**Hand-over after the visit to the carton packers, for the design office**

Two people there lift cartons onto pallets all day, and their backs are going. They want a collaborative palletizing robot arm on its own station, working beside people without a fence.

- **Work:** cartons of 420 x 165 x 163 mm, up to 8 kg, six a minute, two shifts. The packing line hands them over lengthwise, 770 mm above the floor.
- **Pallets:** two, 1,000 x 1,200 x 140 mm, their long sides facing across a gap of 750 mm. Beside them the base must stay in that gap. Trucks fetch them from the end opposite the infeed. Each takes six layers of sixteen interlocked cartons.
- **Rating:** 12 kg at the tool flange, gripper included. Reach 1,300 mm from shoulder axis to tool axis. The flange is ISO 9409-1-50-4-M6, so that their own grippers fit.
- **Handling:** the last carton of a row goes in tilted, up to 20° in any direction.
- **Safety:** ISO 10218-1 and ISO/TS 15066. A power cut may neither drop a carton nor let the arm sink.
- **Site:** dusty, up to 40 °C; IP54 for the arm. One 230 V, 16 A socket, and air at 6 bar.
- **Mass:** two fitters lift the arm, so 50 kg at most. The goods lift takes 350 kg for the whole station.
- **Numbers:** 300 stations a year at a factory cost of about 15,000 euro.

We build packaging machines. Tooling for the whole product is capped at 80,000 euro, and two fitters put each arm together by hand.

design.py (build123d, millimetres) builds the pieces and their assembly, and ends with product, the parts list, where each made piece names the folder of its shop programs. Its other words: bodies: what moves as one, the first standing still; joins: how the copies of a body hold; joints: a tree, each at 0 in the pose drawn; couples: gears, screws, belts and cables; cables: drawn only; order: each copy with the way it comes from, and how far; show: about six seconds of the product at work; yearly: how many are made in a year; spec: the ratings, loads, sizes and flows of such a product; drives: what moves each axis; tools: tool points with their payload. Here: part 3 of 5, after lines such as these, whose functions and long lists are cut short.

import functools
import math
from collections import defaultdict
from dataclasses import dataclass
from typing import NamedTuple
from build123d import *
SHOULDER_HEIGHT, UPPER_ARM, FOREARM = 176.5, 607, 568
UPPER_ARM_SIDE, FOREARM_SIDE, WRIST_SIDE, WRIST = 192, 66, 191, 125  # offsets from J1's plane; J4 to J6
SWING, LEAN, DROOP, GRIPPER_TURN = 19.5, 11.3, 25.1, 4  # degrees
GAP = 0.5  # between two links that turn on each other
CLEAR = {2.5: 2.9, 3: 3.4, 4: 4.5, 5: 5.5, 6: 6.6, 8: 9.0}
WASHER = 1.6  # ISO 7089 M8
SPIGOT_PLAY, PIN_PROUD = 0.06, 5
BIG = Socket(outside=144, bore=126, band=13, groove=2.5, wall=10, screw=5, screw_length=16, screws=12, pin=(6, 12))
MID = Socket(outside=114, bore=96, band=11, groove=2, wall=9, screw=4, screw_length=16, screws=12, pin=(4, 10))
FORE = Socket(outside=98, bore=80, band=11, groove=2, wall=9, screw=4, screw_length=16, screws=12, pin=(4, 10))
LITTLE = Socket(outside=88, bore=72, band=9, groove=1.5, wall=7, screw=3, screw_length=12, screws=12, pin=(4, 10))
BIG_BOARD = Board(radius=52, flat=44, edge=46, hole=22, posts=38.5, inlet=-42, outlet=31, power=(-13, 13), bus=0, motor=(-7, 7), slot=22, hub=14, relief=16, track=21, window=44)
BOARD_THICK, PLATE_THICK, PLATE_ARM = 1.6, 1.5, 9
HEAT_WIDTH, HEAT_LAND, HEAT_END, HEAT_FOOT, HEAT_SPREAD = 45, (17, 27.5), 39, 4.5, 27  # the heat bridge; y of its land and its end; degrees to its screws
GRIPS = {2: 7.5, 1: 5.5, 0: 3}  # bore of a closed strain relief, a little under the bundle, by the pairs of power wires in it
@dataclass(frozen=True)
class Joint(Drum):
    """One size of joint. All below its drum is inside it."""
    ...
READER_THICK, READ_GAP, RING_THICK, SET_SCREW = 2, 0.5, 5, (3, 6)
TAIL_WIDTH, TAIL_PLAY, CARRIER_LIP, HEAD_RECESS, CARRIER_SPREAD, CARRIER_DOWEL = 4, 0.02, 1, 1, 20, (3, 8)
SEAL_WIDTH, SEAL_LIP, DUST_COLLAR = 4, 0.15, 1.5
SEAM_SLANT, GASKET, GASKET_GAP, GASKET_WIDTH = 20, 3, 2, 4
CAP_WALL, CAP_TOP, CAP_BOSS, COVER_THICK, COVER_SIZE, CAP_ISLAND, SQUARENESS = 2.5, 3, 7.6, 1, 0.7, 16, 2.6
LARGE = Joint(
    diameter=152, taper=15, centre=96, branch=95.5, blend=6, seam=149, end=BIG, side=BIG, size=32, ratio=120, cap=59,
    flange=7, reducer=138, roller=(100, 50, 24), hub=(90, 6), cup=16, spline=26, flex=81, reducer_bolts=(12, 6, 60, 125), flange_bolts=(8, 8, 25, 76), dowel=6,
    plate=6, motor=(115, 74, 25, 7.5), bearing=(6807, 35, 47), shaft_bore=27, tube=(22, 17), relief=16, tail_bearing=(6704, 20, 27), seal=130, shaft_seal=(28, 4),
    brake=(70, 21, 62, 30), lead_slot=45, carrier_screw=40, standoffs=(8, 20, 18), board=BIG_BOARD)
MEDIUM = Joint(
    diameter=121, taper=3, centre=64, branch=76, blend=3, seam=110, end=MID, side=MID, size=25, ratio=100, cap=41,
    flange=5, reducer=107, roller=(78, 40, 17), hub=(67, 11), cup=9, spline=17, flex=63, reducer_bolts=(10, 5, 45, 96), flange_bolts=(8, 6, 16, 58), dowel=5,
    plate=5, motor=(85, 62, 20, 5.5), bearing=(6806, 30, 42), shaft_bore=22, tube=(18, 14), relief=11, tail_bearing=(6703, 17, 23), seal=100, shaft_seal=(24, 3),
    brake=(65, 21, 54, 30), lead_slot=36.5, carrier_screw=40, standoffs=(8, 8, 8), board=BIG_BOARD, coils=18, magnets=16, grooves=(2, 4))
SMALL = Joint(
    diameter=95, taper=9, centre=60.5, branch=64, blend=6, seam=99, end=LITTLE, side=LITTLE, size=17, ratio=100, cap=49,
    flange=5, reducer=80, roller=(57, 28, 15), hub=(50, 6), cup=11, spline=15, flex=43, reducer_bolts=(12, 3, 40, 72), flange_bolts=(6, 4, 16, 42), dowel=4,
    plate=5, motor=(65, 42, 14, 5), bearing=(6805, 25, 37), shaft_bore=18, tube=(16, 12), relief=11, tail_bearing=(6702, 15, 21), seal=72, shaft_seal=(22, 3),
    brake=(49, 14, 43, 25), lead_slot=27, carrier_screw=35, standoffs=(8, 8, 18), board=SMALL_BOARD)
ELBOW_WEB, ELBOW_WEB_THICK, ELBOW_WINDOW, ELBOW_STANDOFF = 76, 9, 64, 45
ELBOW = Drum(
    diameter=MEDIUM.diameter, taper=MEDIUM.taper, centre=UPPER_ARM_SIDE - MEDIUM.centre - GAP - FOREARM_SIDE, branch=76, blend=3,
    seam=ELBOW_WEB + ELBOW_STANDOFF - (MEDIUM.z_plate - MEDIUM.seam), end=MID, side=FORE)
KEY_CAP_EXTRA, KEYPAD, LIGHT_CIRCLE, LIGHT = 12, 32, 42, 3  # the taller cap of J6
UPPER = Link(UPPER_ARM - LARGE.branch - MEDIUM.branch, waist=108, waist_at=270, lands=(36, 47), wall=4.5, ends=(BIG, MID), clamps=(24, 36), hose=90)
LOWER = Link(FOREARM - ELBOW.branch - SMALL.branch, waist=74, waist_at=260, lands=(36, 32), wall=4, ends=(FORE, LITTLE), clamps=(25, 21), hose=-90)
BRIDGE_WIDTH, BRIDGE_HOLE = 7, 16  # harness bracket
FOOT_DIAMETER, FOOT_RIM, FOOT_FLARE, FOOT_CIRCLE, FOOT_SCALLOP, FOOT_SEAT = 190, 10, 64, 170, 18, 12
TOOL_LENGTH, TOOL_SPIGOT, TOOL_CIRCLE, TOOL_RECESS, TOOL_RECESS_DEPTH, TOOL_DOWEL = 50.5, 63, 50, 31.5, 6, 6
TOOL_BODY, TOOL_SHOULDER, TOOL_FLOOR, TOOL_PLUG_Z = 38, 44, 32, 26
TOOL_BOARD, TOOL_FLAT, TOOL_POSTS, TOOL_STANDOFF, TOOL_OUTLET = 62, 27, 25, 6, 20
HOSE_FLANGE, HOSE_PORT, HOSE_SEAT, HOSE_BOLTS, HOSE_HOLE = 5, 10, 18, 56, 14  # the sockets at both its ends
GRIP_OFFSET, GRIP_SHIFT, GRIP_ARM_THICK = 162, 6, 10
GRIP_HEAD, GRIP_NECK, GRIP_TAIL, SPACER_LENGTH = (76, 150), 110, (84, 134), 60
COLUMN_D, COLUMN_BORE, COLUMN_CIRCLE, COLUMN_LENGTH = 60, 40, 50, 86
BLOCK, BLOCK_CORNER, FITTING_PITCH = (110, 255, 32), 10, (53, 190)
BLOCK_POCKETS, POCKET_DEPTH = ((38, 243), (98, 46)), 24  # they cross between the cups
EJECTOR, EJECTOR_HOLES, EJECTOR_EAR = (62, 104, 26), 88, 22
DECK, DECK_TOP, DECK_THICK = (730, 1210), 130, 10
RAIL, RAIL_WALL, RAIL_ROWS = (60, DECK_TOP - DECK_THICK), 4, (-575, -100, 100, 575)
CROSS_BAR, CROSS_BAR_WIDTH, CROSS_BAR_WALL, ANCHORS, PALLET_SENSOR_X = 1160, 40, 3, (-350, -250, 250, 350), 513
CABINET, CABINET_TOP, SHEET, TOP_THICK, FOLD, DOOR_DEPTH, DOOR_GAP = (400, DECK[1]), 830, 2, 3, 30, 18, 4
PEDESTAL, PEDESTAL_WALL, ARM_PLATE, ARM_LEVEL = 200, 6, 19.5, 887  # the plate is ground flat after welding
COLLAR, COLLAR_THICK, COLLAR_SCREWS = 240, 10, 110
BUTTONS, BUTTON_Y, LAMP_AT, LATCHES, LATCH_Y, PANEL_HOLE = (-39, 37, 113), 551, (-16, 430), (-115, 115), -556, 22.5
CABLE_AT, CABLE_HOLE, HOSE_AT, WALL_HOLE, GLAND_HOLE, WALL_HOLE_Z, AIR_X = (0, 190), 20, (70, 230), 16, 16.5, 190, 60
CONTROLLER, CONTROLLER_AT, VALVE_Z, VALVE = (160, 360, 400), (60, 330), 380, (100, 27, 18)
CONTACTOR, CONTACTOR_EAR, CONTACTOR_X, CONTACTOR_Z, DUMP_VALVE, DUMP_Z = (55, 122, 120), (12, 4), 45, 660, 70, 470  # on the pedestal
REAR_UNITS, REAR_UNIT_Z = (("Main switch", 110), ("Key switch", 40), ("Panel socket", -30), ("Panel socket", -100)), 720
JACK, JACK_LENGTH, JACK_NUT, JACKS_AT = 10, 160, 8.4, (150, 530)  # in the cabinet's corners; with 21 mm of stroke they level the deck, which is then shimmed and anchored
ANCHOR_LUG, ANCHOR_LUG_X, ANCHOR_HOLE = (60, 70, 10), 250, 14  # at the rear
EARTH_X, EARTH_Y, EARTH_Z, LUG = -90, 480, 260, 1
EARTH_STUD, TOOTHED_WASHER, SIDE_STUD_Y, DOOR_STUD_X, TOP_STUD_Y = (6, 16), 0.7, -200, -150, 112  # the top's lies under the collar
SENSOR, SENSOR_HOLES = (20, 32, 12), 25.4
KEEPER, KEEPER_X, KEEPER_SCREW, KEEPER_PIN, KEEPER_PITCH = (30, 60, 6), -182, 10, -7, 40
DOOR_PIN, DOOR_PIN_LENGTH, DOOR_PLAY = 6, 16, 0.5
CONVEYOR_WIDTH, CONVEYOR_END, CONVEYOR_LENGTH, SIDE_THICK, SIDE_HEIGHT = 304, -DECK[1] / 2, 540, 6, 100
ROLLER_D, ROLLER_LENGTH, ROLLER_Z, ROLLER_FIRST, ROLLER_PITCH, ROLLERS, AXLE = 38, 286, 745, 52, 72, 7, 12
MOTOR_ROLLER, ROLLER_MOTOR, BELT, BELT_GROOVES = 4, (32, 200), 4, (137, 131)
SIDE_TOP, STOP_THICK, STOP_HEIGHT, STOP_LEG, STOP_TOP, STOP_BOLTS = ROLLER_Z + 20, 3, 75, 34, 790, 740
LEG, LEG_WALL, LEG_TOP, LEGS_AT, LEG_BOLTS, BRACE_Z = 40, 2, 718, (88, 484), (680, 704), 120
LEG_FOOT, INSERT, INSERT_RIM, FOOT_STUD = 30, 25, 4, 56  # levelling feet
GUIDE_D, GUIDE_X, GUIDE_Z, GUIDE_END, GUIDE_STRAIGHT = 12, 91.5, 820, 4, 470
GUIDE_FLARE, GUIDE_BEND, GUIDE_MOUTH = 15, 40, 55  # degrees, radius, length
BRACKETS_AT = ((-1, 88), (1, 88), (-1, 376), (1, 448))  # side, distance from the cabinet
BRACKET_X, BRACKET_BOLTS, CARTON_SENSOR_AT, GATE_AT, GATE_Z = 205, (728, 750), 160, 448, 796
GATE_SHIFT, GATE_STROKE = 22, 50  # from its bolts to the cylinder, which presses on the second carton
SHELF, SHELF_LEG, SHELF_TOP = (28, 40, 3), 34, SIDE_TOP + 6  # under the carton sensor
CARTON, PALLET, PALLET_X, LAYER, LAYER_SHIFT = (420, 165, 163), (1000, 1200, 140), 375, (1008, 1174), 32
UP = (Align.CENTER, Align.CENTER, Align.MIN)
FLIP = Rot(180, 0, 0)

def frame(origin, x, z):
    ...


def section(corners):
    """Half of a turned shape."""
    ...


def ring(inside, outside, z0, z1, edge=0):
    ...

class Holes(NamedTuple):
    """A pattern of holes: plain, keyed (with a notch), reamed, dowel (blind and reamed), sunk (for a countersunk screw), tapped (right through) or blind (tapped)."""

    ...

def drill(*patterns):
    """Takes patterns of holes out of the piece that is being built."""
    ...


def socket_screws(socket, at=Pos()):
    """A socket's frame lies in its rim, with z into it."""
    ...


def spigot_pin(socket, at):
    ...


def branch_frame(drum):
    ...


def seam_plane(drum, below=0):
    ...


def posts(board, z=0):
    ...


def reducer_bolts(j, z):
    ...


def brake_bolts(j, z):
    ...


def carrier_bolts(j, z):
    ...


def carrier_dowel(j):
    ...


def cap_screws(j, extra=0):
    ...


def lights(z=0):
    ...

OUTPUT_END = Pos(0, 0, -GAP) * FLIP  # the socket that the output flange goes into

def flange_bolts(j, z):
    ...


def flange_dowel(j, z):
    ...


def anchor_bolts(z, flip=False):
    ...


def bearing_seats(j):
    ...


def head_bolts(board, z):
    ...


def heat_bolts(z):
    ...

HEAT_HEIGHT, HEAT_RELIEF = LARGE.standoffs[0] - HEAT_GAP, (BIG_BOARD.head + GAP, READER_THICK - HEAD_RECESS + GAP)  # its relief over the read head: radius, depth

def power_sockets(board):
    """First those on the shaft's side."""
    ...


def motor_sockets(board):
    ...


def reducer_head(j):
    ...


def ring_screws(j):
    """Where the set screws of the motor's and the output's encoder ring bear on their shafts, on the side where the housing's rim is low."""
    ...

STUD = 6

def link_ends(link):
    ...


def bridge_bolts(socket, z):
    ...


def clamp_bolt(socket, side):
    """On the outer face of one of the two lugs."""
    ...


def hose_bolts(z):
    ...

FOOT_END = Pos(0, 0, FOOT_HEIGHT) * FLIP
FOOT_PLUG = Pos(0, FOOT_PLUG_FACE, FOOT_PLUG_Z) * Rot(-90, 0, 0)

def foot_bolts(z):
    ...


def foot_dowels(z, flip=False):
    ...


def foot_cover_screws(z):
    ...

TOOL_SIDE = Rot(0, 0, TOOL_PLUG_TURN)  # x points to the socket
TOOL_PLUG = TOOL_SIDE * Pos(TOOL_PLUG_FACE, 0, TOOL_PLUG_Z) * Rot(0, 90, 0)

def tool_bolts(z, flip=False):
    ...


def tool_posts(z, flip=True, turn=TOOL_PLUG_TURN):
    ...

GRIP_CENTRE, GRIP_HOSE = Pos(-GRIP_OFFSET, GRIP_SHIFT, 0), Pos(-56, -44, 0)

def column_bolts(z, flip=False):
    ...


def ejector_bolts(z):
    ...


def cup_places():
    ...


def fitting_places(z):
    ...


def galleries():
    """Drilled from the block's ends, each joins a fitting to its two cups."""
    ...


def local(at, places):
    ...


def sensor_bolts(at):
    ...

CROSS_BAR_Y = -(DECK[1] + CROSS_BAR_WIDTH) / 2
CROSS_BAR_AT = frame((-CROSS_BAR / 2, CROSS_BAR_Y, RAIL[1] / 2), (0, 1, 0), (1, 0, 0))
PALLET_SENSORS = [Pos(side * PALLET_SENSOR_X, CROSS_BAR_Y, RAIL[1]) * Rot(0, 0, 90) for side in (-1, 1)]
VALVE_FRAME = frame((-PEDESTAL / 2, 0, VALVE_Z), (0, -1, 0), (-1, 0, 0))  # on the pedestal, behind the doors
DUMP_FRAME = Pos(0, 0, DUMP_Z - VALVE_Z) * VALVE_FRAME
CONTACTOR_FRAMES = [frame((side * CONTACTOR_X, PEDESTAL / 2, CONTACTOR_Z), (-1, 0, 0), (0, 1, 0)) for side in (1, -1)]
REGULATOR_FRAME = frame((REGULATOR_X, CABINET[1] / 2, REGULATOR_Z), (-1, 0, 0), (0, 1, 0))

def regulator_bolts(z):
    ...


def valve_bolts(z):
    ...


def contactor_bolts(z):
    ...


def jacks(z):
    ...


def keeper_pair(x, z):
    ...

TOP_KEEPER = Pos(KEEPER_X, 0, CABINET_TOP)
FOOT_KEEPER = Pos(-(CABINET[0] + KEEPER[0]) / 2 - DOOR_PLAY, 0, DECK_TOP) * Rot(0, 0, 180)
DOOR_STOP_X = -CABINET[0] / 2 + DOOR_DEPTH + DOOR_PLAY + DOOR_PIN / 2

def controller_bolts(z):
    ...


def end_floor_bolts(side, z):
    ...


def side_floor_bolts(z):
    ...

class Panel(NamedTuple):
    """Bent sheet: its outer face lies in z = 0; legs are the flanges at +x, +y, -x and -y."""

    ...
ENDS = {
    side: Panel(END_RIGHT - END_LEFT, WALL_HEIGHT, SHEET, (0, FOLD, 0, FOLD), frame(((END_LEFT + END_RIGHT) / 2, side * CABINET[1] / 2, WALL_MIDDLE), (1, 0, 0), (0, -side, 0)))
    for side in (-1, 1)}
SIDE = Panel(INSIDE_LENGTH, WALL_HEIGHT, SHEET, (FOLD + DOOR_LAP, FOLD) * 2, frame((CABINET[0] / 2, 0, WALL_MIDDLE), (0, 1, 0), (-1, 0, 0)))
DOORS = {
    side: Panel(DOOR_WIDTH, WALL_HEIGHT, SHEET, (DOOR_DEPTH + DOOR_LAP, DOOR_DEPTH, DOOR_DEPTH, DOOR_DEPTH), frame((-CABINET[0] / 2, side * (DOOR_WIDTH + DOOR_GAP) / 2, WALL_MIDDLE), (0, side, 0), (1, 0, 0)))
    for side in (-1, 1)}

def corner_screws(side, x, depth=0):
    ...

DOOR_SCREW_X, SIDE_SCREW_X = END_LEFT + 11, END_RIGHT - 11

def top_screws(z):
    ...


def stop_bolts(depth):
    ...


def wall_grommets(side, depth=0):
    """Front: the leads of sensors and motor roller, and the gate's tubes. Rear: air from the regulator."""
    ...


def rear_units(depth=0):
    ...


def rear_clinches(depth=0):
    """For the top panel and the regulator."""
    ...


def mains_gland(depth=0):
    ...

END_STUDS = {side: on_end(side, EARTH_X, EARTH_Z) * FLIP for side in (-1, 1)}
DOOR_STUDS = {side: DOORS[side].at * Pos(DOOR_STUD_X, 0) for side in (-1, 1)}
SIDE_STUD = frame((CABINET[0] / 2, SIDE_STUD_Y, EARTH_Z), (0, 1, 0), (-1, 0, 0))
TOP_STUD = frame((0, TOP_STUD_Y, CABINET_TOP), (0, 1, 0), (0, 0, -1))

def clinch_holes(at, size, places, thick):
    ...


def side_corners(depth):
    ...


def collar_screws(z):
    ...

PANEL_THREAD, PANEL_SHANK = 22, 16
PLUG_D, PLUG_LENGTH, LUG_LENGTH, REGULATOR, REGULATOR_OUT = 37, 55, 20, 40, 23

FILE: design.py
def make_regulator():
    """On its wall bracket: inlet at -x, outlets at +x and in front, the knob up and the bowl down."""
    with BuildPart() as regulator:
        Box(70, REGULATOR, 3, align=UP)
        with Locations((0, 0, REGULATOR_OUT)):
            Box(REGULATOR, REGULATOR, REGULATOR)
            Cylinder(7, REGULATOR + 16, rotation=(0, 90, 0))
            Cylinder(5, REGULATOR / 2 + 8, align=UP)
            Cylinder(14, 55, rotation=(-90, 0, 0), align=UP)
            Cylinder(18, 100, rotation=(90, 0, 0), align=UP)
        drill(Holes(regulator_bolts(3), "plain", CLEAR[4], 3))
    return regulator.part


def make_valve(length, outlets):
    """Inlet on top, the outlets under it, the lead at -x."""
    with BuildPart() as valve:
        Box(length, *VALVE[1:], align=UP)
        with Locations(*[Pos(x, side * VALVE[1] / 2, VALVE[2] / 2) * Rot(-90 * side, 0, 0) for x, side in ((0, 1), *((x, -1) for x in outlets))]):
            Cylinder(5, 8, align=UP)
        drill(Holes(valve_bolts(VALVE[2]), "plain", CLEAR[4], VALVE[2]))
    return valve.part


def make_contactor():
    """Its terminals lie on top and underneath."""
    (width, height, depth), (ear, thick) = CONTACTOR, CONTACTOR_EAR
    with BuildPart() as contactor:
        Box(width, height + 2 * ear, thick, align=UP)
        Box(width, height, depth - 20, align=UP)
        Box(width, height / 2, depth, align=UP)
        drill(Holes(contactor_bolts(thick), "plain", CLEAR[4], thick))
    return contactor.part


# ================================================================ conveyor
SIDE_OUT = CONVEYOR_WIDTH / 2 + SIDE_THICK
STOP = Panel(CONVEYOR_WIDTH, STOP_HEIGHT, STOP_THICK, (STOP_LEG, 0) * 2, frame((0, CONVEYOR_END, STOP_TOP - STOP_HEIGHT / 2), (1, 0, 0), (0, -1, 0)))
LEG_TUBE, BRACE_TUBE = (LEG, LEG, LEG_WALL, LEG_TOP - LEG_FOOT), (LEG, LEG, LEG_WALL, CONVEYOR_WIDTH - 2 * LEG)
ROLLERS_AT = [ROLLER_FIRST + k * ROLLER_PITCH for k in range(ROLLERS)]
STOP_SCREWS = [(STOP_LEG - 12, STOP_BOLTS + dz) for dz in (-13, 13)]
LEG_SCREWS = [(along, z) for along in LEGS_AT for z in LEG_BOLTS]
SHELF_Y = CONVEYOR_END - CARTON_SENSOR_AT
SENSOR_SHELF = Panel(*SHELF, (SHELF_LEG, 0, 0, 0), frame((SIDE_OUT + SHELF[0] / 2, SHELF_Y, SHELF_TOP), (-1, 0, 0), (0, 0, -1)))
SHELF_SCREWS = [(CARTON_SENSOR_AT + side * 11, SHELF_TOP - SHELF_LEG + 10) for side in (-1, 1)]
CARTON_SENSOR = Pos(SIDE_OUT + SHELF[0] - SENSOR[0] / 2, SHELF_Y, SHELF_TOP) * Rot(0, 0, 180)  # looks across, between rollers and guide


def on_side(side, along, z, out=SIDE_OUT):
    """A place on the left (-1) or right (1) of the conveyor, with y up."""
    return frame((side * out, CONVEYOR_END - along, z), (0, side, 0), (side, 0, 0))


def conveyor_side_holes():
    """In the flat: x is the distance from the cabinet, y the height."""
    def spots(pairs):
        return [Pos(along, z, SIDE_THICK) for along, z in pairs]

    return [
        Holes(spots([(along, ROLLER_Z) for along in ROLLERS_AT] + STOP_SCREWS + LEG_SCREWS), "plain", CLEAR[6], SIDE_THICK),
        Holes(spots([(along, z) for along in sorted({along for _, along in BRACKETS_AT}) for z in BRACKET_BOLTS]), "tapped", 6, SIDE_THICK),
        Holes(spots(SHELF_SCREWS), "tapped", 4, SIDE_THICK)]


def make_conveyor_side():
    with BuildPart() as side:
        with BuildSketch():
            with Locations((2 * STOP_THICK, SIDE_TOP)):
                RectangleRounded(CONVEYOR_LENGTH, SIDE_HEIGHT, 6, align=(Align.MIN, Align.MAX))
        extrude(amount=SIDE_THICK)
        drill(*conveyor_side_holes())
    return side.part


def stop_screws(out):
    return [on_side(side, *spot, out) for side in (-1, 1) for spot in STOP_SCREWS]


def stop_holes():
    return [Holes(local(STOP.at, stop_bolts(-STOP_THICK)), "plain", CLEAR[6], STOP_THICK), clinch_holes(STOP.at, 6, stop_screws(CONVEYOR_WIDTH / 2), STOP_THICK)]


def shelf_screws():
    return [on_side(1, *spot, SIDE_OUT + SHELF[2]) for spot in SHELF_SCREWS]


def shelf_holes():
    at = SENSOR_SHELF.at
    return [Holes(local(at, shelf_screws()), "plain", CLEAR[4], SHELF[2]), Holes(local(at, sensor_bolts(CARTON_SENSOR)), "tapped", 3, SHELF[2])]


def leg_holes():
    return Holes([Pos(LEG / 2, 0, z - LEG_FOOT) * Rot(0, 90, 0) for z in LEG_BOLTS], "plain", CLEAR[6], LEG_WALL + 1)


def make_tube_insert():
    """z = 0 on the tube's end."""
    with BuildPart() as insert:
        with BuildSketch():
            RectangleRounded(LEG, LEG, 2 * LEG_WALL)
        extrude(amount=-INSERT_RIM)
        with BuildSketch():
            RectangleRounded(LEG - 2 * LEG_WALL, LEG - 2 * LEG_WALL, LEG_WALL)
        extrude(amount=INSERT)
        drill(Holes([Pos(0, 0, INSERT)], "plain", JACK, INSERT + INSERT_RIM))
    return insert.part


def make_levelling_foot():
    with BuildPart() as foot:
        revolve(section([(0, 0), (LEG / 2, 0), (LEG / 2, 3), (9, 8), (JACK / 2, 8), (JACK / 2, FOOT_STUD, 0.6), (0, FOOT_STUD)]), Axis.Z)
        with BuildSketch(Plane.XY.offset(8)):
            RegularPolygon(7, 6, major_radius=False)
        extrude(amount=5)
    return foot.part


AXLE_THREAD, BELT_PATH = 14, (ROLLER_D - BELT) / 2


def make_roller(driven=False):
    """The round belts lie flush in its two grooves."""
    with BuildPart() as roller:
        revolve(ring(AXLE + 0.1, ROLLER_D, -ROLLER_LENGTH / 2, ROLLER_LENGTH / 2, 1.5), Axis.Z)
        with BuildSketch(Plane.XZ):
            with Locations(*[(BELT_PATH + BELT / 2 + 0.2, z) for z in BELT_GROOVES]):
                SlotCenterToCenter(BELT, BELT + 0.4)
        revolve(axis=Axis.Z, mode=Mode.SUBTRACT)
        if driven:
            Cylinder(ROLLER_MOTOR[0] / 2 + 1, ROLLER_MOTOR[1] + 2, mode=Mode.SUBTRACT)
    return roller.part


def make_belt():
    with BuildPart() as belt:
        with BuildSketch(mode=Mode.PRIVATE) as loop:
            SlotCenterToCenter(ROLLER_PITCH, 2 * BELT_PATH)
        with BuildSketch(Plane.YZ):
            with Locations((BELT_PATH, 0)):
                Circle(BELT / 2)
        sweep(path=loop.face().outer_wire())
    return belt.part


def make_roller_axle(driven=False):
    """A motor roller's motor and gearbox sit on it."""
    with BuildPart() as axle:
        Cylinder(AXLE / 2, CONVEYOR_WIDTH)
        if driven:
            Cylinder(ROLLER_MOTOR[0] / 2, ROLLER_MOTOR[1])
        for end in (Pos(), FLIP):
            revolve(end * ring(0, AXLE + 6, ROLLER_LENGTH / 2 + 0.3, ROLLER_LENGTH / 2 + 3), Axis.Z)
            drill(Holes([end * Pos(0, 0, CONVEYOR_WIDTH / 2)], "plain", 6, AXLE_THREAD))
    return axle.part


def make_guide_rail():
    """It runs along -y, and flares toward +x at its mouth."""
    with BuildPart() as rail:
        with BuildLine():
            straight = Line((0, 0), (0, -GUIDE_STRAIGHT))
            bend = JernArc(straight @ 1, straight % 1, GUIDE_BEND, GUIDE_FLARE)
            PolarLine(bend @ 1, GUIDE_MOUTH, direction=bend % 1)
        with BuildSketch(Plane.XZ):
            Circle(GUIDE_D / 2)
        sweep()
    return rail.part


BRACKET_FOOT, BRACKET_TOP, PIN_SHOULDER, PIN_END = 12, 18, 26, 185
GUIDE_CLAMP, GUIDE_JAW, GUIDE_LOCK = (24, 28), 3, 15  # height and length; its jaws' reach past the rail's centre; x of the screw that locks the pin

def make_guide_bracket():
    """On the right side, in the station's x and z."""
    low, high = BRACKET_BOLTS[0] - 12, GUIDE_Z + BRACKET_TOP
    with BuildPart() as bracket:
        with BuildSketch(Plane.XZ) as outline:
            Polygon((SIDE_OUT, low), (SIDE_OUT + 22, low), (BRACKET_X + 18, GUIDE_Z - 45), (BRACKET_X + 18, high), (BRACKET_X - 18, high), (BRACKET_X - 18, GUIDE_Z - 30), (SIDE_OUT, SIDE_TOP), align=None)
            fillet([corner for corner in outline.vertices() if corner.X > SIDE_OUT], 8)
        extrude(amount=20, both=True)
        across = Rot(0, 90, 0)
        drill(
            Holes([Pos(BRACKET_X + 30, 0, z) * across for z in BRACKET_BOLTS], "plain", CLEAR[6], 100),
            Holes([Pos(SIDE_OUT + BRACKET_FOOT + 60, 0, z) * across for z in BRACKET_BOLTS], "plain", 13, 60),
            Holes([Pos(BRACKET_X + 30, 0, GUIDE_Z) * across], "plain", GUIDE_D + 0.1, 60), Holes([Pos(BRACKET_X, 0, high)], "plain", 8, BRACKET_TOP))
    return bracket.part


def make_star_knob():
    """From its tip."""
    with BuildPart() as knob:
        revolve(section([(0, 0), (4, 0, 0.8), (4, 16), (9, 16), (9, 26), (0, 26)]), Axis.Z)
        with BuildSketch(Plane.XY.offset(26)) as star:
            Circle(27)
            with PolarLocations(32, 5):
                Circle(15, mode=Mode.SUBTRACT)
            fillet([corner for corner in star.vertices() if abs(corner.center().length - 27) < 0.1 and abs(corner.Y) > 0.1], 2.5)
        extrude(amount=12)
    return knob.part


def make_guide_clamp():
    """The rail runs along y and stands out of its jaws; the pin comes from +x."""
    height, length = GUIDE_CLAMP
    with BuildPart() as clamp:
        with BuildSketch(Plane.XZ):
            with Locations((-GUIDE_JAW, 0)):
                RectangleRounded(PIN_SHOULDER + GUIDE_JAW, height, 4, align=(Align.MIN, Align.CENTER))
            Circle(GUIDE_D / 2 + 0.02, mode=Mode.SUBTRACT)
        extrude(amount=length / 2, both=True)
        drill(Holes([Pos(PIN_SHOULDER, 0, 0) * Rot(0, 90, 0)], "plain", 8, PIN_SHOULDER), Holes([Pos(GUIDE_LOCK, 0, height / 2)], "plain", 5, height / 2))
    return clamp.part


def make_guide_pin():
    """z from the rail's centre; its tip bears on the rail."""
    with BuildPart() as pin:
        revolve(section([(0, GUIDE_D / 2), (4, GUIDE_D / 2, 0.8), (4, PIN_SHOULDER + 1), (GUIDE_D / 2, PIN_SHOULDER + 1, 0.5), (GUIDE_D / 2, PIN_END, 1), (0, PIN_END)]), Axis.Z)
        with BuildSketch(Plane.XY.offset(PIN_END - 20)):
            RegularPolygon(8.5, 6, major_radius=False)
        extrude(amount=9)
    return pin.part


def gate_plate_holes():
    return [Holes([Pos(0, z, SIDE_THICK) for z in BRACKET_BOLTS], "plain", CLEAR[6], SIDE_THICK), Holes([Pos(GATE_SHIFT, GATE_Z, SIDE_THICK)], "plain", PANEL_HOLE, SIDE_THICK)]


def make_gate_plate():
    width, low = 40, BRACKET_BOLTS[0] - 12
    with BuildPart() as plate:
        with BuildSketch() as outline:
            with Locations((0, low)):
                Rectangle(width, GATE_Z - low, align=(Align.CENTER, Align.MIN))
            with Locations((GATE_SHIFT / 2, GATE_Z)):
                Rectangle(width + GATE_SHIFT, width)
            fillet(outline.vertices(), 8)
        extrude(amount=SIDE_THICK)
        drill(*gate_plate_holes())
    return plate.part


GATE_BORE, GATE_ROD, GATE_PISTON, GATE_PORTS = 25, 10, (70, 82), (7, 113)


def make_gate_cylinder():
    """It holds the queue back while the first carton is lifted."""
    r, rod, bore, front, rear = PANEL_THREAD / 2, GATE_ROD / 2 + 0.05, GATE_BORE / 2, GATE_PISTON[0] - GATE_STROKE, GATE_PISTON[1]
    with BuildPart() as cylinder:
        revolve(section([
            (rod, -PANEL_SHANK), (r, -PANEL_SHANK, 0.8), (r, 0), (14, 0), (14, 14), (13.3, 15), (13.3, 105), (14, 106), (14, 120, 2), (5, 120), (5, 160, 1), (0, 160),
            (0, rear), (bore, rear), (bore, front), (rod, front)]), Axis.Z)
    return cylinder.part


def make_gate_rod():
    """Pad, rod and piston, drawn in."""
    rod, piston, (front, rear) = GATE_ROD / 2, GATE_BORE / 2 - 0.05, GATE_PISTON
    with BuildPart() as plunger:
        revolve(section([(0, -48), (10, -48, 2), (10, -40), (rod, -40), (rod, front), (piston, front), (piston, rear), (0, rear)]), Axis.Z)
    return plunger.part


# ================================================================ the work
def make_carton():
    with BuildPart() as carton:
        Box(*CARTON, align=UP)
        chamfer(carton.edges(), 3)
    return carton.part


def make_pallet():
    width, length, height = PALLET
    with BuildPart() as pallet:
        with GridLocations(width / 2 - 50, 1, 3, 1):
            Box(100, length, 20, align=UP)
        with GridLocations(width / 2 - 50, length / 2 - 50, 3, 3):
            Box(100, 100, height - 40, align=UP)
        with Locations((0, 0, height - 40)), GridLocations(1, length / 2 - 50, 1, 3):
            Box(width, 100, 20, align=UP)
        with Locations((0, 0, height - 20)), GridLocations((width - 145) / 2, 1, 3, 1):
            Box(145, length, 20, align=UP)
        with Locations(*[(side * (width - 145) / 4, 0, height - 20) for side in (-1, 1)]), GridLocations(128, 1, 2, 1):
            Box(100, length, 20, align=UP)
    return pallet.part


def layer(level):
    """Sixteen interlocked cartons, from the pallet's middle; every other layer is mirrored."""
    long, wide = CARTON[0] + 1, CARTON[1] + 1
    half = [(-LAYER[0] / 2 + long * (k + 0.5), (wide - LAYER[1]) / 2, 0) for k in range(2)]
    half += [((LAYER[0] - wide) / 2, (long - LAYER[1]) / 2 + k * (long + LAYER_SHIFT), 90) for k in range(2)]
    half += [(wide * (k - 1.5), -long / 2, 90) for k in range(4)]
    hand = 1 if level % 2 else -1
    return [Pos(hand * way * x, way * y + (LAYER[1] - DECK[1]) / 2, PALLET[2] + level * CARTON[2]) * Rot(0, 0, turn) for way in (1, -1) for x, y, turn in half]


# ================================================================ where everything stands
def heading(angle):
    return Vector(math.cos(math.radians(angle)), math.sin(math.radians(angle)), 0)


ZENITH = Vector(0, 0, 1)
AHEAD, ACROSS = heading(180 + SWING), heading(270 + SWING)  # in and square to the arm's plane
ALONG_UPPER = ZENITH.rotate(Axis((0, 0, 0), ACROSS), LEAN)
ALONG_LOWER = AHEAD.rotate(Axis((0, 0, 0), ACROSS), DROOP)
SHOULDER_AT = ZENITH * (ARM_LEVEL + SHOULDER_HEIGHT)
ELBOW_AT = SHOULDER_AT + ALONG_UPPER * UPPER_ARM
WRIST_AT = ELBOW_AT + ALONG_LOWER * FOREARM
J5_AT = WRIST_AT + ACROSS * WRIST_SIDE
J6_AT = J5_AT + AHEAD * WRIST
FOOT_FRAME = Pos(0, 0, ARM_LEVEL)
ELBOW_FRAME = frame(ELBOW_AT + ACROSS * (FOREARM_SIDE + ELBOW.centre), ALONG_LOWER, -ACROSS)
TOOL_FRAME = frame(J6_AT - ZENITH * (SMALL.centre + GAP), heading(GRIPPER_TURN), -ZENITH)
GRIP_FRAME = TOOL_FRAME * Pos(0, 0, TOOL_LENGTH) * FLIP
UPPER_FRAME = frame(SHOULDER_AT + ACROSS * UPPER_ARM_SIDE + ALONG_UPPER * LARGE.branch, ACROSS, ALONG_UPPER)
LOWER_FRAME = frame(ELBOW_AT + ACROSS * FOREARM_SIDE + ALONG_LOWER * ELBOW.branch, -ACROSS, ALONG_LOWER)
HOUSINGS = [
    frame(SHOULDER_AT - ZENITH * LARGE.centre, ACROSS, ZENITH),
    frame(SHOULDER_AT + ACROSS * (UPPER_ARM_SIDE - LARGE.centre), ALONG_UPPER, ACROSS),
    frame(ELBOW_AT + ACROSS * (UPPER_ARM_SIDE - MEDIUM.centre), -ALONG_UPPER, ACROSS),
    frame(WRIST_AT + ACROSS * (FOREARM_SIDE + SMALL.centre), -ALONG_LOWER, -ACROSS),
    frame(J5_AT + AHEAD * SMALL.centre, -ACROSS, -AHEAD),
    frame(J6_AT - ZENITH * SMALL.centre, -AHEAD, ZENITH)]


class Drive(NamedTuple):
    name: str
    joint: Joint
    at: Location  # of the housing
    socket: Location  # that its output flange goes into
    case: str  # the housing's body
    output: str  # the output flange's body
    axis: Vector
    angle: float
    limit: float
    rating: tuple  # rated and peak N m, degrees a second
    pairs: int  # of power wires through its shaft

    out_at = property(lambda d: d.socket * OUTPUT_END.inverse())
    rotor = property(lambda d: f"{d.name} rotor")


DRIVES = [
    Drive("J1", LARGE, HOUSINGS[0], FOOT_FRAME * FOOT_END, "shoulder", "frame", ZENITH, SWING, 360, (280, 420, 120), 2),
    Drive("J2", LARGE, HOUSINGS[1], HOUSINGS[0] * branch_frame(LARGE), "upper arm", "shoulder", ACROSS, LEAN, 360, (280, 420, 120), 2),
    Drive("J3", MEDIUM, HOUSINGS[2], ELBOW_FRAME, "upper arm", "forearm", ACROSS, 90 + DROOP - LEAN, 160, (130, 200, 180), 1),
    Drive("J4", SMALL, HOUSINGS[3], HOUSINGS[4] * branch_frame(SMALL), "forearm", "wrist 1", ACROSS, -DROOP, 360, (40, 60, 180), 1),
    Drive("J5", SMALL, HOUSINGS[4], HOUSINGS[5] * branch_frame(SMALL), "wrist 1", "wrist 2", AHEAD, 0, 360, (40, 60, 180), 1),
    Drive("J6", SMALL, HOUSINGS[5], TOOL_FRAME, "wrist 2", "tool", ZENITH, GRIPPER_TURN - SWING, 360, (40, 60, 180), 0)]
CHAIN = ["frame", "shoulder", "upper arm", "forearm", "wrist 1", "wrist 2", "tool"]

PLACES, BODIES, JOINS, ORDER = defaultdict(list), defaultdict(list, frame=[]), [], []
JOINTS, COUPLES, MOTORS = [], [], []
SCREW_NAMES = {"ISO4762": "Screw", "ISO7380": "Button screw", "ISO10642": "Sunk screw"}
SCREWS = {}


def xyz(vector):
    return [round(value, 4) for value in vector]


def outward(place):
    return Plane(place).z_dir


def copy_of(piece, place, body="frame"):
    PLACES[piece].append(place)
    BODIES[body].append(f"{piece}-{len(PLACES[piece])}")
    return BODIES[body][-1]


def step(steps, names, way, travel):
    steps.append({"put": names, "from": xyz(way), "travel": travel})


def put(steps, piece, place, body="frame", way=ZENITH, travel=60):
    name = copy_of(piece, place, body)
    step(steps, [name], way, travel)
    return name


def put_all(steps, piece, places, body="frame", travel=30):
    """Copies that each go in along their own z, those of one direction in one step."""
    ways = defaultdict(list)
    for place in places:
        ways[tuple(xyz(outward(place)))].append(copy_of(piece, place, body))
    for way, names in ways.items():
        step(steps, names, way, travel)
    return [name for names in ways.values() for name in names]


def screw(steps, standard, size, length, places, body="frame", at=Pos()):
    """In arm and gripper with medium threadlocker, which also seals the links' screws; in the plastic caps dry."""
    piece = f"{SCREW_NAMES[standard]} M{size}x{length}"
    SCREWS[piece] = (standard, size, length)
    return put_all(steps, piece, [at * place for place in places], body, length + 2)


def nuts(steps, size, places, body="frame", travel=20):
    return put_all(steps, f"Nut M{size}", places, body, travel)


def group(steps, name, inner, way, travel):
    steps.append({"group": name, "steps": inner})
    step(steps, [f"@{name}"], way, travel)


def clinch(steps, sheet, size, places):
    """places: on the sheet's far face, with z toward the screw."""
    JOINS.extend([nut, sheet, "press"] for nut in put_all(steps, f"Clinch nut M{size}", [place * FLIP for place in places], travel=5))


def lug_on(stud, thick=SHEET):
    return stud * Pos(0, 0, thick)


def bond(steps, sheet, stud, thick=SHEET):
    """A panel's earth. Its flush stud is pressed in before coating, and is masked with a spot of 20 mm round it. The lug lies on that bare steel."""
    JOINS.append([put(steps, "Earth stud", stud, way=-outward(stud), travel=20), sheet, "press"])
    put_all(steps, "Earth lug", [lug_on(stud, thick)])
    put_all(steps, "Toothed washer M6", [stud * Pos(0, 0, thick + LUG)])
    nuts(steps, EARTH_STUD[0], [stud * Pos(0, 0, thick + LUG + TOOTHED_WASHER)])


def fit_sheet(piece, at, size, places, way, stud=None):
    """A bent sheet whose clinch nuts and earth stud are pressed in aside."""
    steps = []
    sheet = put(steps, piece, at)
    clinch(steps, sheet, size, places)
    if stud is not None:
        bond(steps, sheet, stud)
    group(ORDER, sheet, steps, way, 60)


def standoffs(steps, length, board, z, at, body):
    return put_all(steps, f"Standoff M3x{length}", [at * place for place in posts(board, z)], body, STUD + 2)


def clamp_harness(steps, sheet, hole, pairs, at, body):
    JOINS.append([put(steps, f"Strain relief {hole}x{GRIPS[pairs]}", at, body, outward(at), 10), sheet, "snap"])


def cable_plate(steps, board, z, at, body, pairs):
    place = at * Pos(0, 0, z)
    plate = put(steps, f"Cable plate {'large' if board is BIG_BOARD else 'small'}", place, body, outward(at), 40)
    clamp_harness(steps, plate, board.relief, pairs, place, body)


def fit_heat_bridge(steps, drive):
    at, body = drive.at * Pos(0, 0, drive.joint.z_carrier), drive.case
    bridge = put(steps, "Heat bridge", at, body, outward(at), 30)
    screw(steps, "ISO10642", 3, 12, heat_bolts(HEAT_FOOT), body, at)
    JOINS.append([put(steps, "Thermal pad", at * Pos(0, 0, HEAT_HEIGHT), body, outward(at), 20), bridge, "glue"])  # self-adhesive


def anchor_harness(steps, drive, tube):
    """The liner comes threaded on the harness, and goes in with it."""
    j, body = drive.joint, drive.output
    at = drive.out_at * Pos(0, 0, j.z_tip) * FLIP
    JOINS.append([put(steps, f"Shaft liner {j.size}", drive.out_at, body, outward(drive.at), j.z_board + 15), tube, "press"])
    anchor = put(steps, f"Harness anchor {j.relief}", at, body, outward(at), 20)
    screw(steps, "ISO7380", 3, 6, anchor_bolts(PLATE_THICK), body, at)
    clamp_harness(steps, anchor, j.relief, drive.pairs, at, body)


def fit_board(steps, drive):
    """A drive board with its sockets and their plugs. One pair of wires leads on from J3, and none from J6."""
    board, at, body, inner = drive.joint.board, drive.at * Pos(0, 0, drive.joint.z_board), drive.case, []
    pcb = put(inner, f"Drive board {'large' if board is BIG_BOARD else 'small'}", at, body, outward(at))
    sockets = [("Power", place) for place in power_sockets(board)] + [("Motor", place) for place in motor_sockets(board)]
    for kind, place in sockets:
        JOINS.append([put(inner, f"{kind} socket", at * place, body, outward(at), 10), pcb, "solder"])
    group(steps, pcb, inner, outward(at), 60)
    idle = {"J3": 1, "J6": 0}.get(drive.name)
    step(steps, [copy_of(f"{kind} plug", at * place, body) for k, (kind, place) in enumerate(sockets) if k != idle], outward(at), 10)


def pin_spigot(steps, socket, at, piece, body):
    size, length = socket.pin
    JOINS.extend([pin, piece, "press"] for pin in put_all(steps, f"Dowel {size}x{length}", [spigot_pin(socket, at) * Pos(0, 0, PIN_PROUD - length)], body, length))


def lock_ring(steps, drive, k, body):
    put_all(steps, "Set screw M3x6", [drive.at * ring_screws(drive.joint)[k] * Pos(0, 0, SET_SCREW[1])], body, 15)


def build_joint(drive):
    """A joint without its cap, built aside."""
    j, at, out_at, case, output, rotor = drive.joint, drive.at, drive.out_at, drive.case, drive.output, drive.rotor
    rear, front, steps, n = outward(at), -outward(at), [], j.size
    housing = put(steps, f"Housing {n}", at, case, rear)
    stator = put(steps, f"Stator {n}", at, case, front, j.z_wall + 5)

    spindle = []
    shaft = put(spindle, f"Motor shaft {n}", at, rotor, rear)
    magnets = put(spindle, f"Rotor {n}", at, rotor, front, 70)
    rings = []
    for (z, _), way in zip(bearing_seats(j), (front, rear)):
        rings.append([copy_of(f"Bearing {j.bearing[0]} {part}", at * Pos(0, 0, z), body) for part, body in (("inner", rotor), ("outer", case))])
        step(spindle, rings[-1], way, 50)
    group(steps, f"{drive.name} spindle", spindle, front, j.z_tail + 5)
    shimmed = []
    plate = put(shimmed, f"Bearing plate {n}", at, case, front)
    put(shimmed, f"Shim {j.bearing[2]}", at, case, rear, 15)
    group(steps, f"{drive.name} bearing plate", shimmed, front, j.z_seat + 10)

    gear = [
        copy_of(f"Circular spline {n}", at, case), copy_of(f"Crossed roller outer {n}", at, case), copy_of(f"Crossed roller inner {n}", out_at, output),
        copy_of(f"Flexspline {n}", out_at, output), copy_of(f"Wave generator {n}", at, rotor), copy_of(f"Shaft seal {n}", at * Pos(0, 0, j.z_cam - 0.5) * FLIP, rotor)]
    step(steps, gear, front, j.z_reducer + 5)
    screw(steps, "ISO4762", *j.reducer_bolts[1:3], reducer_bolts(j, reducer_head(j)), case, at)
    seal = put(steps, f"Flange seal {n}", at * Pos(0, 0, j.flange + 1 - SEAL_WIDTH), case, front, 15)

    outlet = []
    flange = put(outlet, f"Output flange {n}", out_at, output, rear)
    tube = put(outlet, f"Output shaft {n}", out_at, output, rear, 25)
    dowel = put(outlet, f"Diamond pin {j.dowel}", out_at * flange_dowel(j, j.z_hub + j.dowel - 0.5)[0], output, rear, 20)
    pin_spigot(outlet, j.end, drive.socket, flange, output)
    group(steps, f"{drive.name} output", outlet, front, j.z_board + 15)
    screw(steps, "ISO4762", *j.flange_bolts[1:3], flange_bolts(j, j.z_tip), output, out_at)

    step(steps, [copy_of(f"Brake {n}", at, case), copy_of(f"Brake disc {n}", at, rotor)], rear, 100)
    step(steps, [copy_of(f"Motor encoder {n}", at, case), copy_of(f"Motor encoder ring {n}", at, rotor)], rear, 80)
    screw(steps, "ISO4762", 3, j.brake[3], brake_bolts(j, j.z_encoder + READER_THICK), case, at)
    lock_ring(steps, drive, 0, rotor)

    tail = []
    carrier = put(tail, f"Encoder carrier {n}", at, case, rear)
    pin = put(tail, "Dowel 3x8", at * carrier_dowel(j) * Pos(0, 0, -CARRIER_DOWEL[1] / 2), case, front, 10)
    step(tail, [copy_of(f"Bearing {j.tail_bearing[0]} {part}", at * Pos(0, 0, j.z_tail_bearing), body) for part, body in (("inner", output), ("outer", case))], rear, 10)
    group(steps, f"{drive.name} carrier", tail, rear, 70)
    screw(steps, "ISO4762", 3, j.carrier_screw, carrier_bolts(j, j.z_carrier), case, at)
    step(steps, [copy_of(f"Output encoder {n}", at, case), copy_of(f"Output encoder ring {n}", at, output)], rear, 30)
    screw(steps, "ISO4762", 2.5, 6, head_bolts(j.board, j.z_head + READER_THICK), case, at)
    lock_ring(steps, drive, 1, output)
    anchor_harness(steps, drive, tube)
    standoffs(steps, j.standoffs[0], j.board, j.z_carrier, at, case)
    if j.board is BIG_BOARD:
        fit_heat_bridge(steps, drive)
    fit_board(steps, drive)
    standoffs(steps, j.standoffs[1], j.board, j.z_board + BOARD_THICK, at, case)
    cable_plate(steps, j.board, j.z_plate, at, case, drive.pairs)
    standoffs(steps, j.standoffs[2] + KEY_CAP_EXTRA * (drive is DRIVES[-1]), j.board, j.z_plate + PLATE_THICK, at, case)

    JOINS.append([stator, housing, "glue"])  # the joint's glue is a retaining compound
    JOINS.extend([part, shaft, "glue"] for part in (magnets, gear[4]))
    JOINS.extend([[rings[0][0], shaft, "press"], [rings[1][0], shaft, "press"], [rings[0][1], plate, "glue"], [rings[1][1], housing, "glue"]])
    JOINS.extend([[tube, flange, "press"], [dowel, flange, "press"], [pin, carrier, "press"], [seal, housing, "press"]])

    parent, child = sorted((case, output), key=CHAIN.index)
    JOINTS.append({
        "name": drive.name, "type": "hinge", "on": parent, "moves": child, "at": xyz(at.position), "axis": xyz(drive.axis),
        "range": [round(way * drive.limit - drive.angle, 1) for way in (-1, 1)]})
    JOINTS.append({"name": rotor, "type": "hinge", "on": case, "moves": rotor, "at": xyz(at.position), "axis": xyz(drive.axis)})
    COUPLES.append({"follows": rotor, "drive": drive.name, "ratio": j.ratio if case == child else -j.ratio, "between": [gear[4], gear[3]], "unit": True})
    MOTORS.append({"joint": drive.name, "by": [stator, magnets], **dict(zip(("rated", "peak", "speed"), drive.rating)), "brake": True})
    return steps


def close_socket(socket, at, body, band):
    """The radial screws of a link's end, and the band that is stretched into the groove over them."""
    screw(ORDER, "ISO10642", socket.screw, socket.screw_length, socket_screws(socket), body, at)
    ORDER.append({"put": [copy_of(band, at, body)], "in_place": "opened"})


def build_link(piece, link, at, body, pairs):
    steps = []
    tube = put(steps, piece, at, body)
    for socket, end, place in zip(link.ends, link_ends(link), clamp_frames(link, at)):
        JOINS.append([put(steps, f"Hose clamp {socket.outside}", place, body, outward(at * end), 80), tube, "clamp"])
        screw(steps, "ISO4762", 4, 25, [clamp_bolt(socket, 1)], body, place)
        put_all(steps, "Lock nut M4", [place * clamp_bolt(socket, -1)], body, 80)
        pin_spigot(steps, socket, at * end, tube, body)
        tip = at * end * Pos(0, 0, socket.spigot)
        bracket = put(steps, f"Harness bracket {socket.bore}", tip, body, outward(tip), 10)
        screw(steps, "ISO7380", 3, 6, bridge_bolts(socket, PLATE_THICK), body, tip)
        clamp_harness(steps, bracket, BRIDGE_HOLE, pairs, tip, body)
    group(ORDER, piece, steps, outward(at), 30)


def close_cap(j, drum, at, body, keyed=False):
    rear, seam, extra = outward(at), at * Pos(0, 0, drum.seam), KEY_CAP_EXTRA * keyed
    top = seam * Pos(0, 0, j.cap + extra)
    inner = []
    cap = put(inner, "Key cap" if keyed else f"Cap {j.size}", seam, body, rear)
    if keyed:
        lamps = [copy_of("Light", top * place, body) for place in lights(-CAP_TOP - 1)]
        step(inner, lamps, -rear, 80)
        keypad = put(inner, "Keypad", top * Pos(0, 0, -COVER_THICK), body, rear, 15)
        JOINS.extend([part, cap, "glue"] for part in (*lamps, keypad))
    gasket = put(inner, f"Cap gasket {j.size}", at * Location(seam_plane(drum, GASKET)), body, -rear, 20)  # squeezed by a third
    JOINS.append([gasket, cap, "glue"])  # self-adhesive, round the ribs' ends
    group(ORDER, cap, inner, rear, 90)
    screw(ORDER, "ISO10642", 3, 12, cap_screws(j, extra), body, seam)
    JOINS.append([put(ORDER, "Key cover" if keyed else f"Screw cover {j.size}", top * Pos(0, 0, -COVER_THICK), body, rear, 10), cap, "glue"])  # self-adhesive, peeled off for service


def clamp_frames(link, at):
    """x points to the hose, on the outside of the elbow."""
    return [at * Pos(0, 0, z) * Rot(0, 0, link.hose) for z in (link.clamps[0], link.length - link.clamps[1])]


def build_arm():
    base = []
    put(base, "Foot", FOOT_FRAME)
    put(base, "Foot cover", FOOT_FRAME * Pos(0, 0, 0.5), way=-ZENITH, travel=10)
    screw(base, "ISO10642", 4, 10, foot_cover_screws(0.5), at=FOOT_FRAME)
    put_all(base, "Arm socket", [FOOT_FRAME * FOOT_PLUG])
    group(ORDER, "foot", base, ZENITH, 30)
    put_all(ORDER, "Washer M8", [FOOT_FRAME * place for place in foot_bolts(FOOT_SEAT)])
    screw(ORDER, "ISO4762", 8, 25, foot_bolts(FOOT_SEAT + WASHER), at=FOOT_FRAME)

    def mount(drive, way):
        group(ORDER, drive.name, build_joint(drive), way, 30)

    def branch(drive):
        return drive.at * branch_frame(drive.joint)

    j1, j2, j3, j4, j5, j6 = DRIVES
    mount(j1, ZENITH)
    close_socket(BIG, j1.socket, "frame", "Band 144")
    mount(j2, ACROSS)
    close_socket(BIG, j2.socket, "shoulder", "Band 144")
    build_link("Upper arm", UPPER, UPPER_FRAME, "upper arm", j2.pairs)
    close_socket(BIG, branch(j2), "upper arm", "Band 144")
    mount(j3, ALONG_UPPER)
    close_socket(MID, branch(j3), "upper arm", "Band 114")

    inner = []
    put(inner, "Elbow housing", ELBOW_FRAME, "forearm")
    standoffs(inner, ELBOW_STANDOFF, BIG_BOARD, ELBOW_WEB, ELBOW_FRAME, "forearm")
    cable_plate(inner, BIG_BOARD, ELBOW_WEB + ELBOW_STANDOFF, ELBOW_FRAME, "forearm", j3.pairs)
    standoffs(inner, MEDIUM.standoffs[2], BIG_BOARD, ELBOW_WEB + ELBOW_STANDOFF + PLATE_THICK, ELBOW_FRAME, "forearm")
    group(ORDER, "elbow", inner, -ACROSS, 30)
    close_socket(MID, j3.socket, "forearm", "Band 114")
    build_link("Forearm", LOWER, LOWER_FRAME, "forearm", j3.pairs)
    close_socket(FORE, ELBOW_FRAME * branch_frame(ELBOW), "forearm", "Band 98")
    mount(j4, ALONG_LOWER)
    close_socket(LITTLE, branch(j4), "forearm", "Band 88 grey")
    mount(j5, ACROSS)
    close_socket(LITTLE, j4.socket, "wrist 1", "Band 88")
    mount(j6, AHEAD)
    close_socket(LITTLE, j5.socket, "wrist 2", "Band 88")

    inner = []
    put(inner, "Tool flange", TOOL_FRAME, "tool")
    put_all(inner, "Tool socket", [TOOL_FRAME * TOOL_PLUG], "tool")
    put_all(inner, f"Standoff M3x{TOOL_STANDOFF}", [TOOL_FRAME * place for place in tool_posts(TOOL_FLOOR)], "tool", 40)
    put(inner, "Tool board", TOOL_FRAME * TOOL_SIDE * Pos(0, 0, TOOL_FLOOR - TOOL_STANDOFF) * FLIP, "tool")
    screw(inner, "ISO7380", 3, 5, tool_posts(TOOL_FLOOR - TOOL_STANDOFF - BOARD_THICK), "tool", TOOL_FRAME)
    group(ORDER, "tool flange", inner, -ZENITH, 30)
    close_socket(LITTLE, j6.socket, "tool", "Band 88")

    for drive in DRIVES:
        close_cap(drive.joint, drive.joint, drive.at, drive.case, drive is j6)
    close_cap(MEDIUM, ELBOW, ELBOW_FRAME, "forearm")


GRIP_ARM_FRAME = GRIP_FRAME * Pos(0, 0, -SPACER_LENGTH)
GRIP_TOP = GRIP_ARM_FRAME * GRIP_CENTRE
BLOCK_FRAME = GRIP_TOP * Pos(0, 0, -GRIP_ARM_THICK - COLUMN_LENGTH - BLOCK[2])
CARTON_SHIFT = 24  # of the carton along the cups, as shown on nearer places; the far corner allows only 8 from the carton's middle


def fit_hose_socket(steps, at, body="frame"):
    put(steps, "Hose socket", at, body)
    screw(steps, "ISO7380", 4, 12, hose_bolts(HOSE_FLANGE), body, at)


def build_gripper():
    steps = []
    put(steps, "Gripper arm", GRIP_ARM_FRAME, "tool")
    inner = []
    spacer = put(inner, "Gripper spacer", GRIP_FRAME, "tool")
    for at, way in ((GRIP_FRAME * FLIP, ZENITH), (GRIP_ARM_FRAME, -ZENITH)):
        JOINS.append([put(inner, f"Diamond pin {TOOL_DOWEL}", at * Pos(TOOL_CIRCLE / 2, 0, -TOOL_DOWEL), "tool", way, 15), spacer, "press"])
    group(steps, "spacer", inner, ZENITH, 20)
    put(steps, "Gripper column", BLOCK_FRAME * Pos(0, 0, BLOCK[2]), "tool", -ZENITH)
    screw(steps, "ISO10642", 5, 20, column_bolts(0), "tool", GRIP_TOP)
    put(steps, "Cup block", BLOCK_FRAME, "tool", -ZENITH)
    screw(steps, "ISO4762", 5, 16, column_bolts(POCKET_DEPTH, flip=True), "tool", BLOCK_FRAME)
    put_all(steps, "Fitting", [BLOCK_FRAME * place for place in fitting_places(BLOCK[2])], "tool", 15)
    put_all(steps, "Gallery plug", [BLOCK_FRAME * place for place in galleries()], "tool", 15)
    step(steps, [copy_of("Suction cup", BLOCK_FRAME * place, "tool") for place in cup_places()], -ZENITH, 15)
    put(steps, "Ejector", GRIP_TOP, "tool")
    screw(steps, "ISO4762", 4, 30, ejector_bolts(EJECTOR_EAR), "tool", GRIP_TOP)
    fit_hose_socket(steps, GRIP_ARM_FRAME * GRIP_HOSE, "tool")
    group(ORDER, "gripper", steps, -ZENITH, 20)
    screw(ORDER, "ISO4762", 6, 80, tool_bolts(-GRIP_ARM_THICK, flip=True), "tool", GRIP_ARM_FRAME)


PLUG_AT = frame((0, CABINET[1] / 2 + 200, PLUG_D / 2), (1, 0, 0), (0, 1, 0))

def build_station():
    east, north = Vector(1, 0, 0), Vector(0, 1, 0)
    rails = [put(ORDER, "Deck rail", frame((side * (DECK[0] - RAIL[0]) / 2, -DECK[1] / 2, RAIL[1] / 2), east, north)) for side in (-1, 1)]
    ties = [put(ORDER, "Deck tie", frame((RAIL[0] - DECK[0] / 2, y, RAIL[1] / 2), north, east), travel=130) for y in RAIL_ROWS]
    bar = put(ORDER, "Cross bar", CROSS_BAR_AT, way=-north)
    floor = put(ORDER, "Floor plate", Pos(0, 0, RAIL[1]))
    pedestal = put(ORDER, "Pedestal", Pos(0, 0, DECK_TOP))
    plate = put(ORDER, "Arm plate", Pos(0, 0, ARM_LEVEL - ARM_PLATE))
    JOINS.extend([part, rail, "weld"] for rail in rails for part in (*ties, bar, floor))  # MAG fillets
    JOINS.extend([[pedestal, floor, "weld"], [plate, pedestal, "weld"], *([tie, floor, "weld"] for tie in ties)])
    JOINS.extend([put(ORDER, "Anchor lug", Pos(side * ANCHOR_LUG_X, DECK[1] / 2, 0), way=north), ties[-1], "weld"] for side in (-1, 1))
    JOINS.extend([sleeve, bar, "weld"] for sleeve in put_all(ORDER, "Anchor sleeve", [Pos(x, CROSS_BAR_Y, 0) for x in ANCHORS], travel=130))
    JOINS.extend([name, plate, "press"] for name in put_all(ORDER, "Dowel 8x20", [FOOT_FRAME * place for place in foot_dowels(-12)]))
    JOINS.extend([pin, floor, "press"] for pin in put_all(ORDER, "Dowel 6x16", keeper_pair(DOOR_STOP_X, RAIL[1])))
    JOINS.extend([cap, bar, "press"] for cap in put_all(ORDER, "Bar cap", [CROSS_BAR_AT * end for end in (FLIP, Pos(0, 0, CROSS_BAR))]))
    nuts(ORDER, JACK, jacks(DECK_TOP))
    put_all(ORDER, "Jack screw", jacks(JACK_LENGTH), travel=JACK_LENGTH + 2)

    put(ORDER, "Controller", Pos(*CONTROLLER_AT, DECK_TOP))
    screw(ORDER, "ISO4762", 6, 10, controller_bolts(3), at=Pos(*CONTROLLER_AT, DECK_TOP))
    put(ORDER, "Earth lug", Pos(EARTH_X, EARTH_Y, DECK_TOP))  # on a spot that is left bare of paint
    screw(ORDER, "ISO4762", 6, 10, [Pos(EARTH_X, EARTH_Y, DECK_TOP + LUG)])
    for piece, at in (("Gate valve", VALVE_FRAME), ("Dump valve", DUMP_FRAME)):
        put_all(ORDER, piece, [at])
        screw(ORDER, "ISO4762", 4, 25, valve_bolts(VALVE[2]), at=at)
    for at in CONTACTOR_FRAMES:
        put_all(ORDER, "Contactor", [at])
        screw(ORDER, "ISO7380", 4, 12, contactor_bolts(CONTACTOR_EAR[1]), at=at)
    for place in PALLET_SENSORS:
        build_sensor(place)


def build_cabinet():
    east, north = Vector(1, 0, 0), Vector(0, 1, 0)
    fit_sheet("Cabinet front", ENDS[-1].at, 4, [], ZENITH, END_STUDS[-1])
    fit_sheet("Cabinet rear", ENDS[1].at, 4, rear_clinches(SHEET), ZENITH, END_STUDS[1])
    for side in (-1, 1):
        screw(ORDER, "ISO4762", 6, 10, end_floor_bolts(side, DECK_TOP + SHEET))
        put_all(ORDER, "Wall grommet", wall_grommets(side, SHEET))
    put_all(ORDER, "Filter regulator", [REGULATOR_FRAME])
    screw(ORDER, "ISO7380", 4, 8, regulator_bolts(3), at=REGULATOR_FRAME)
    for (piece, _), place in zip(REAR_UNITS, rear_units()):
        put_all(ORDER, piece, [place], travel=45)
    nuts(ORDER, PANEL_THREAD, [place * FLIP for place in rear_units(SHEET)], travel=45)
    put_all(ORDER, "Mains gland", [mains_gland()])
    nuts(ORDER, 16, [mains_gland(SHEET) * FLIP])
    put(ORDER, "Mains plug", PLUG_AT)
    fit_sheet("Cabinet side", SIDE.at, 4, side_corners(2 * SHEET), east, SIDE_STUD)
    bolts = screw([], "ISO4762", 6, 10, side_floor_bolts(DECK_TOP + SHEET))
    ORDER.append({"put": bolts, "path": [[0, 0, 20], [-40, 0, 0], [0, 0, 60]]})
    screw(ORDER, "ISO7380", 4, 8, side_corners(0))
    fit_sheet("Conveyor stop", STOP.at, 6, stop_screws(CONVEYOR_WIDTH / 2 - STOP_THICK), -north)
    screw(ORDER, "ISO7380", 6, 12, stop_bolts(-STOP_THICK))
    nuts(ORDER, 6, [place * FLIP for place in stop_bolts(SHEET)])

    top, under, lid = Pos(0, 0, CABINET_TOP), Pos(0, 0, CABINET_TOP - TOP_THICK), []
    panel = put(lid, "Top panel", under)
    clinch(lid, panel, 5, collar_screws(CABINET_TOP - TOP_THICK))
    clinch(lid, panel, 4, [under * Pos(*HOSE_AT) * place for place in hose_bolts(0)])
    bond(lid, panel, TOP_STUD, TOP_THICK)
    units = [("Start button", BUTTONS[0], BUTTON_Y), ("Stop button", BUTTONS[1], BUTTON_Y), ("Start button", BUTTONS[2], BUTTON_Y), ("Signal lamp", *LAMP_AT)]
    for piece, x, y in units:
        put(lid, piece, top * Pos(x, y))
    nuts(lid, PANEL_THREAD, [under * Pos(x, y) * FLIP for _, x, y in units], travel=45)
    put_all(lid, "Cable grommet", [under * Pos(*CABLE_AT), under * Pos(*HOSE_AT)])
    fit_hose_socket(lid, top * Pos(*HOSE_AT))
    put_all(lid, "Latch", [top * Pos(x, LATCH_Y) for x in LATCHES], travel=45)
    group(ORDER, "top panel", lid, ZENITH, 80)
    put_all(ORDER, "Latch cam", [under * Pos(x, LATCH_Y) * Rot(0, 0, -90) * FLIP for x in LATCHES], travel=45)
    screw(ORDER, "ISO10642", 4, 10, top_screws(CABINET_TOP))
    put(ORDER, "Collar", top)
    screw(ORDER, "ISO7380", 5, 16, collar_screws(COLLAR_THICK), at=top)

    for side in (-1, 1):  # the doors have no hinges, since a pallet stands before them: they lift out
        fit_sheet("Cabinet door", DOORS[side].at, 4, corner_screws(side, DOOR_SCREW_X, 2 * SHEET), -east, DOOR_STUDS[side])
        screw(ORDER, "ISO7380", 4, 8, corner_screws(side, DOOR_SCREW_X))
    pinned = []
    keeper = put(pinned, "Door keeper", TOP_KEEPER)
    JOINS.extend([pin, keeper, "press"] for pin in put_all(pinned, "Dowel 6x16", [TOP_KEEPER * place for place in keeper_pair(KEEPER_PIN, KEEPER[2] - DOOR_PIN_LENGTH)]))
    group(ORDER, "top keeper", pinned, ZENITH, 30)
    put(ORDER, "Door keeper", FOOT_KEEPER)
    for at in (TOP_KEEPER, FOOT_KEEPER):
        screw(ORDER, "ISO7380", 3, 10, keeper_pair(KEEPER_SCREW, KEEPER[2]), at=at)


def build_sensor(place):
    put_all(ORDER, "Sensor", [place])
    screw(ORDER, "ISO4762", 3, 16, sensor_bolts(place * Pos(0, 0, SENSOR[2])))
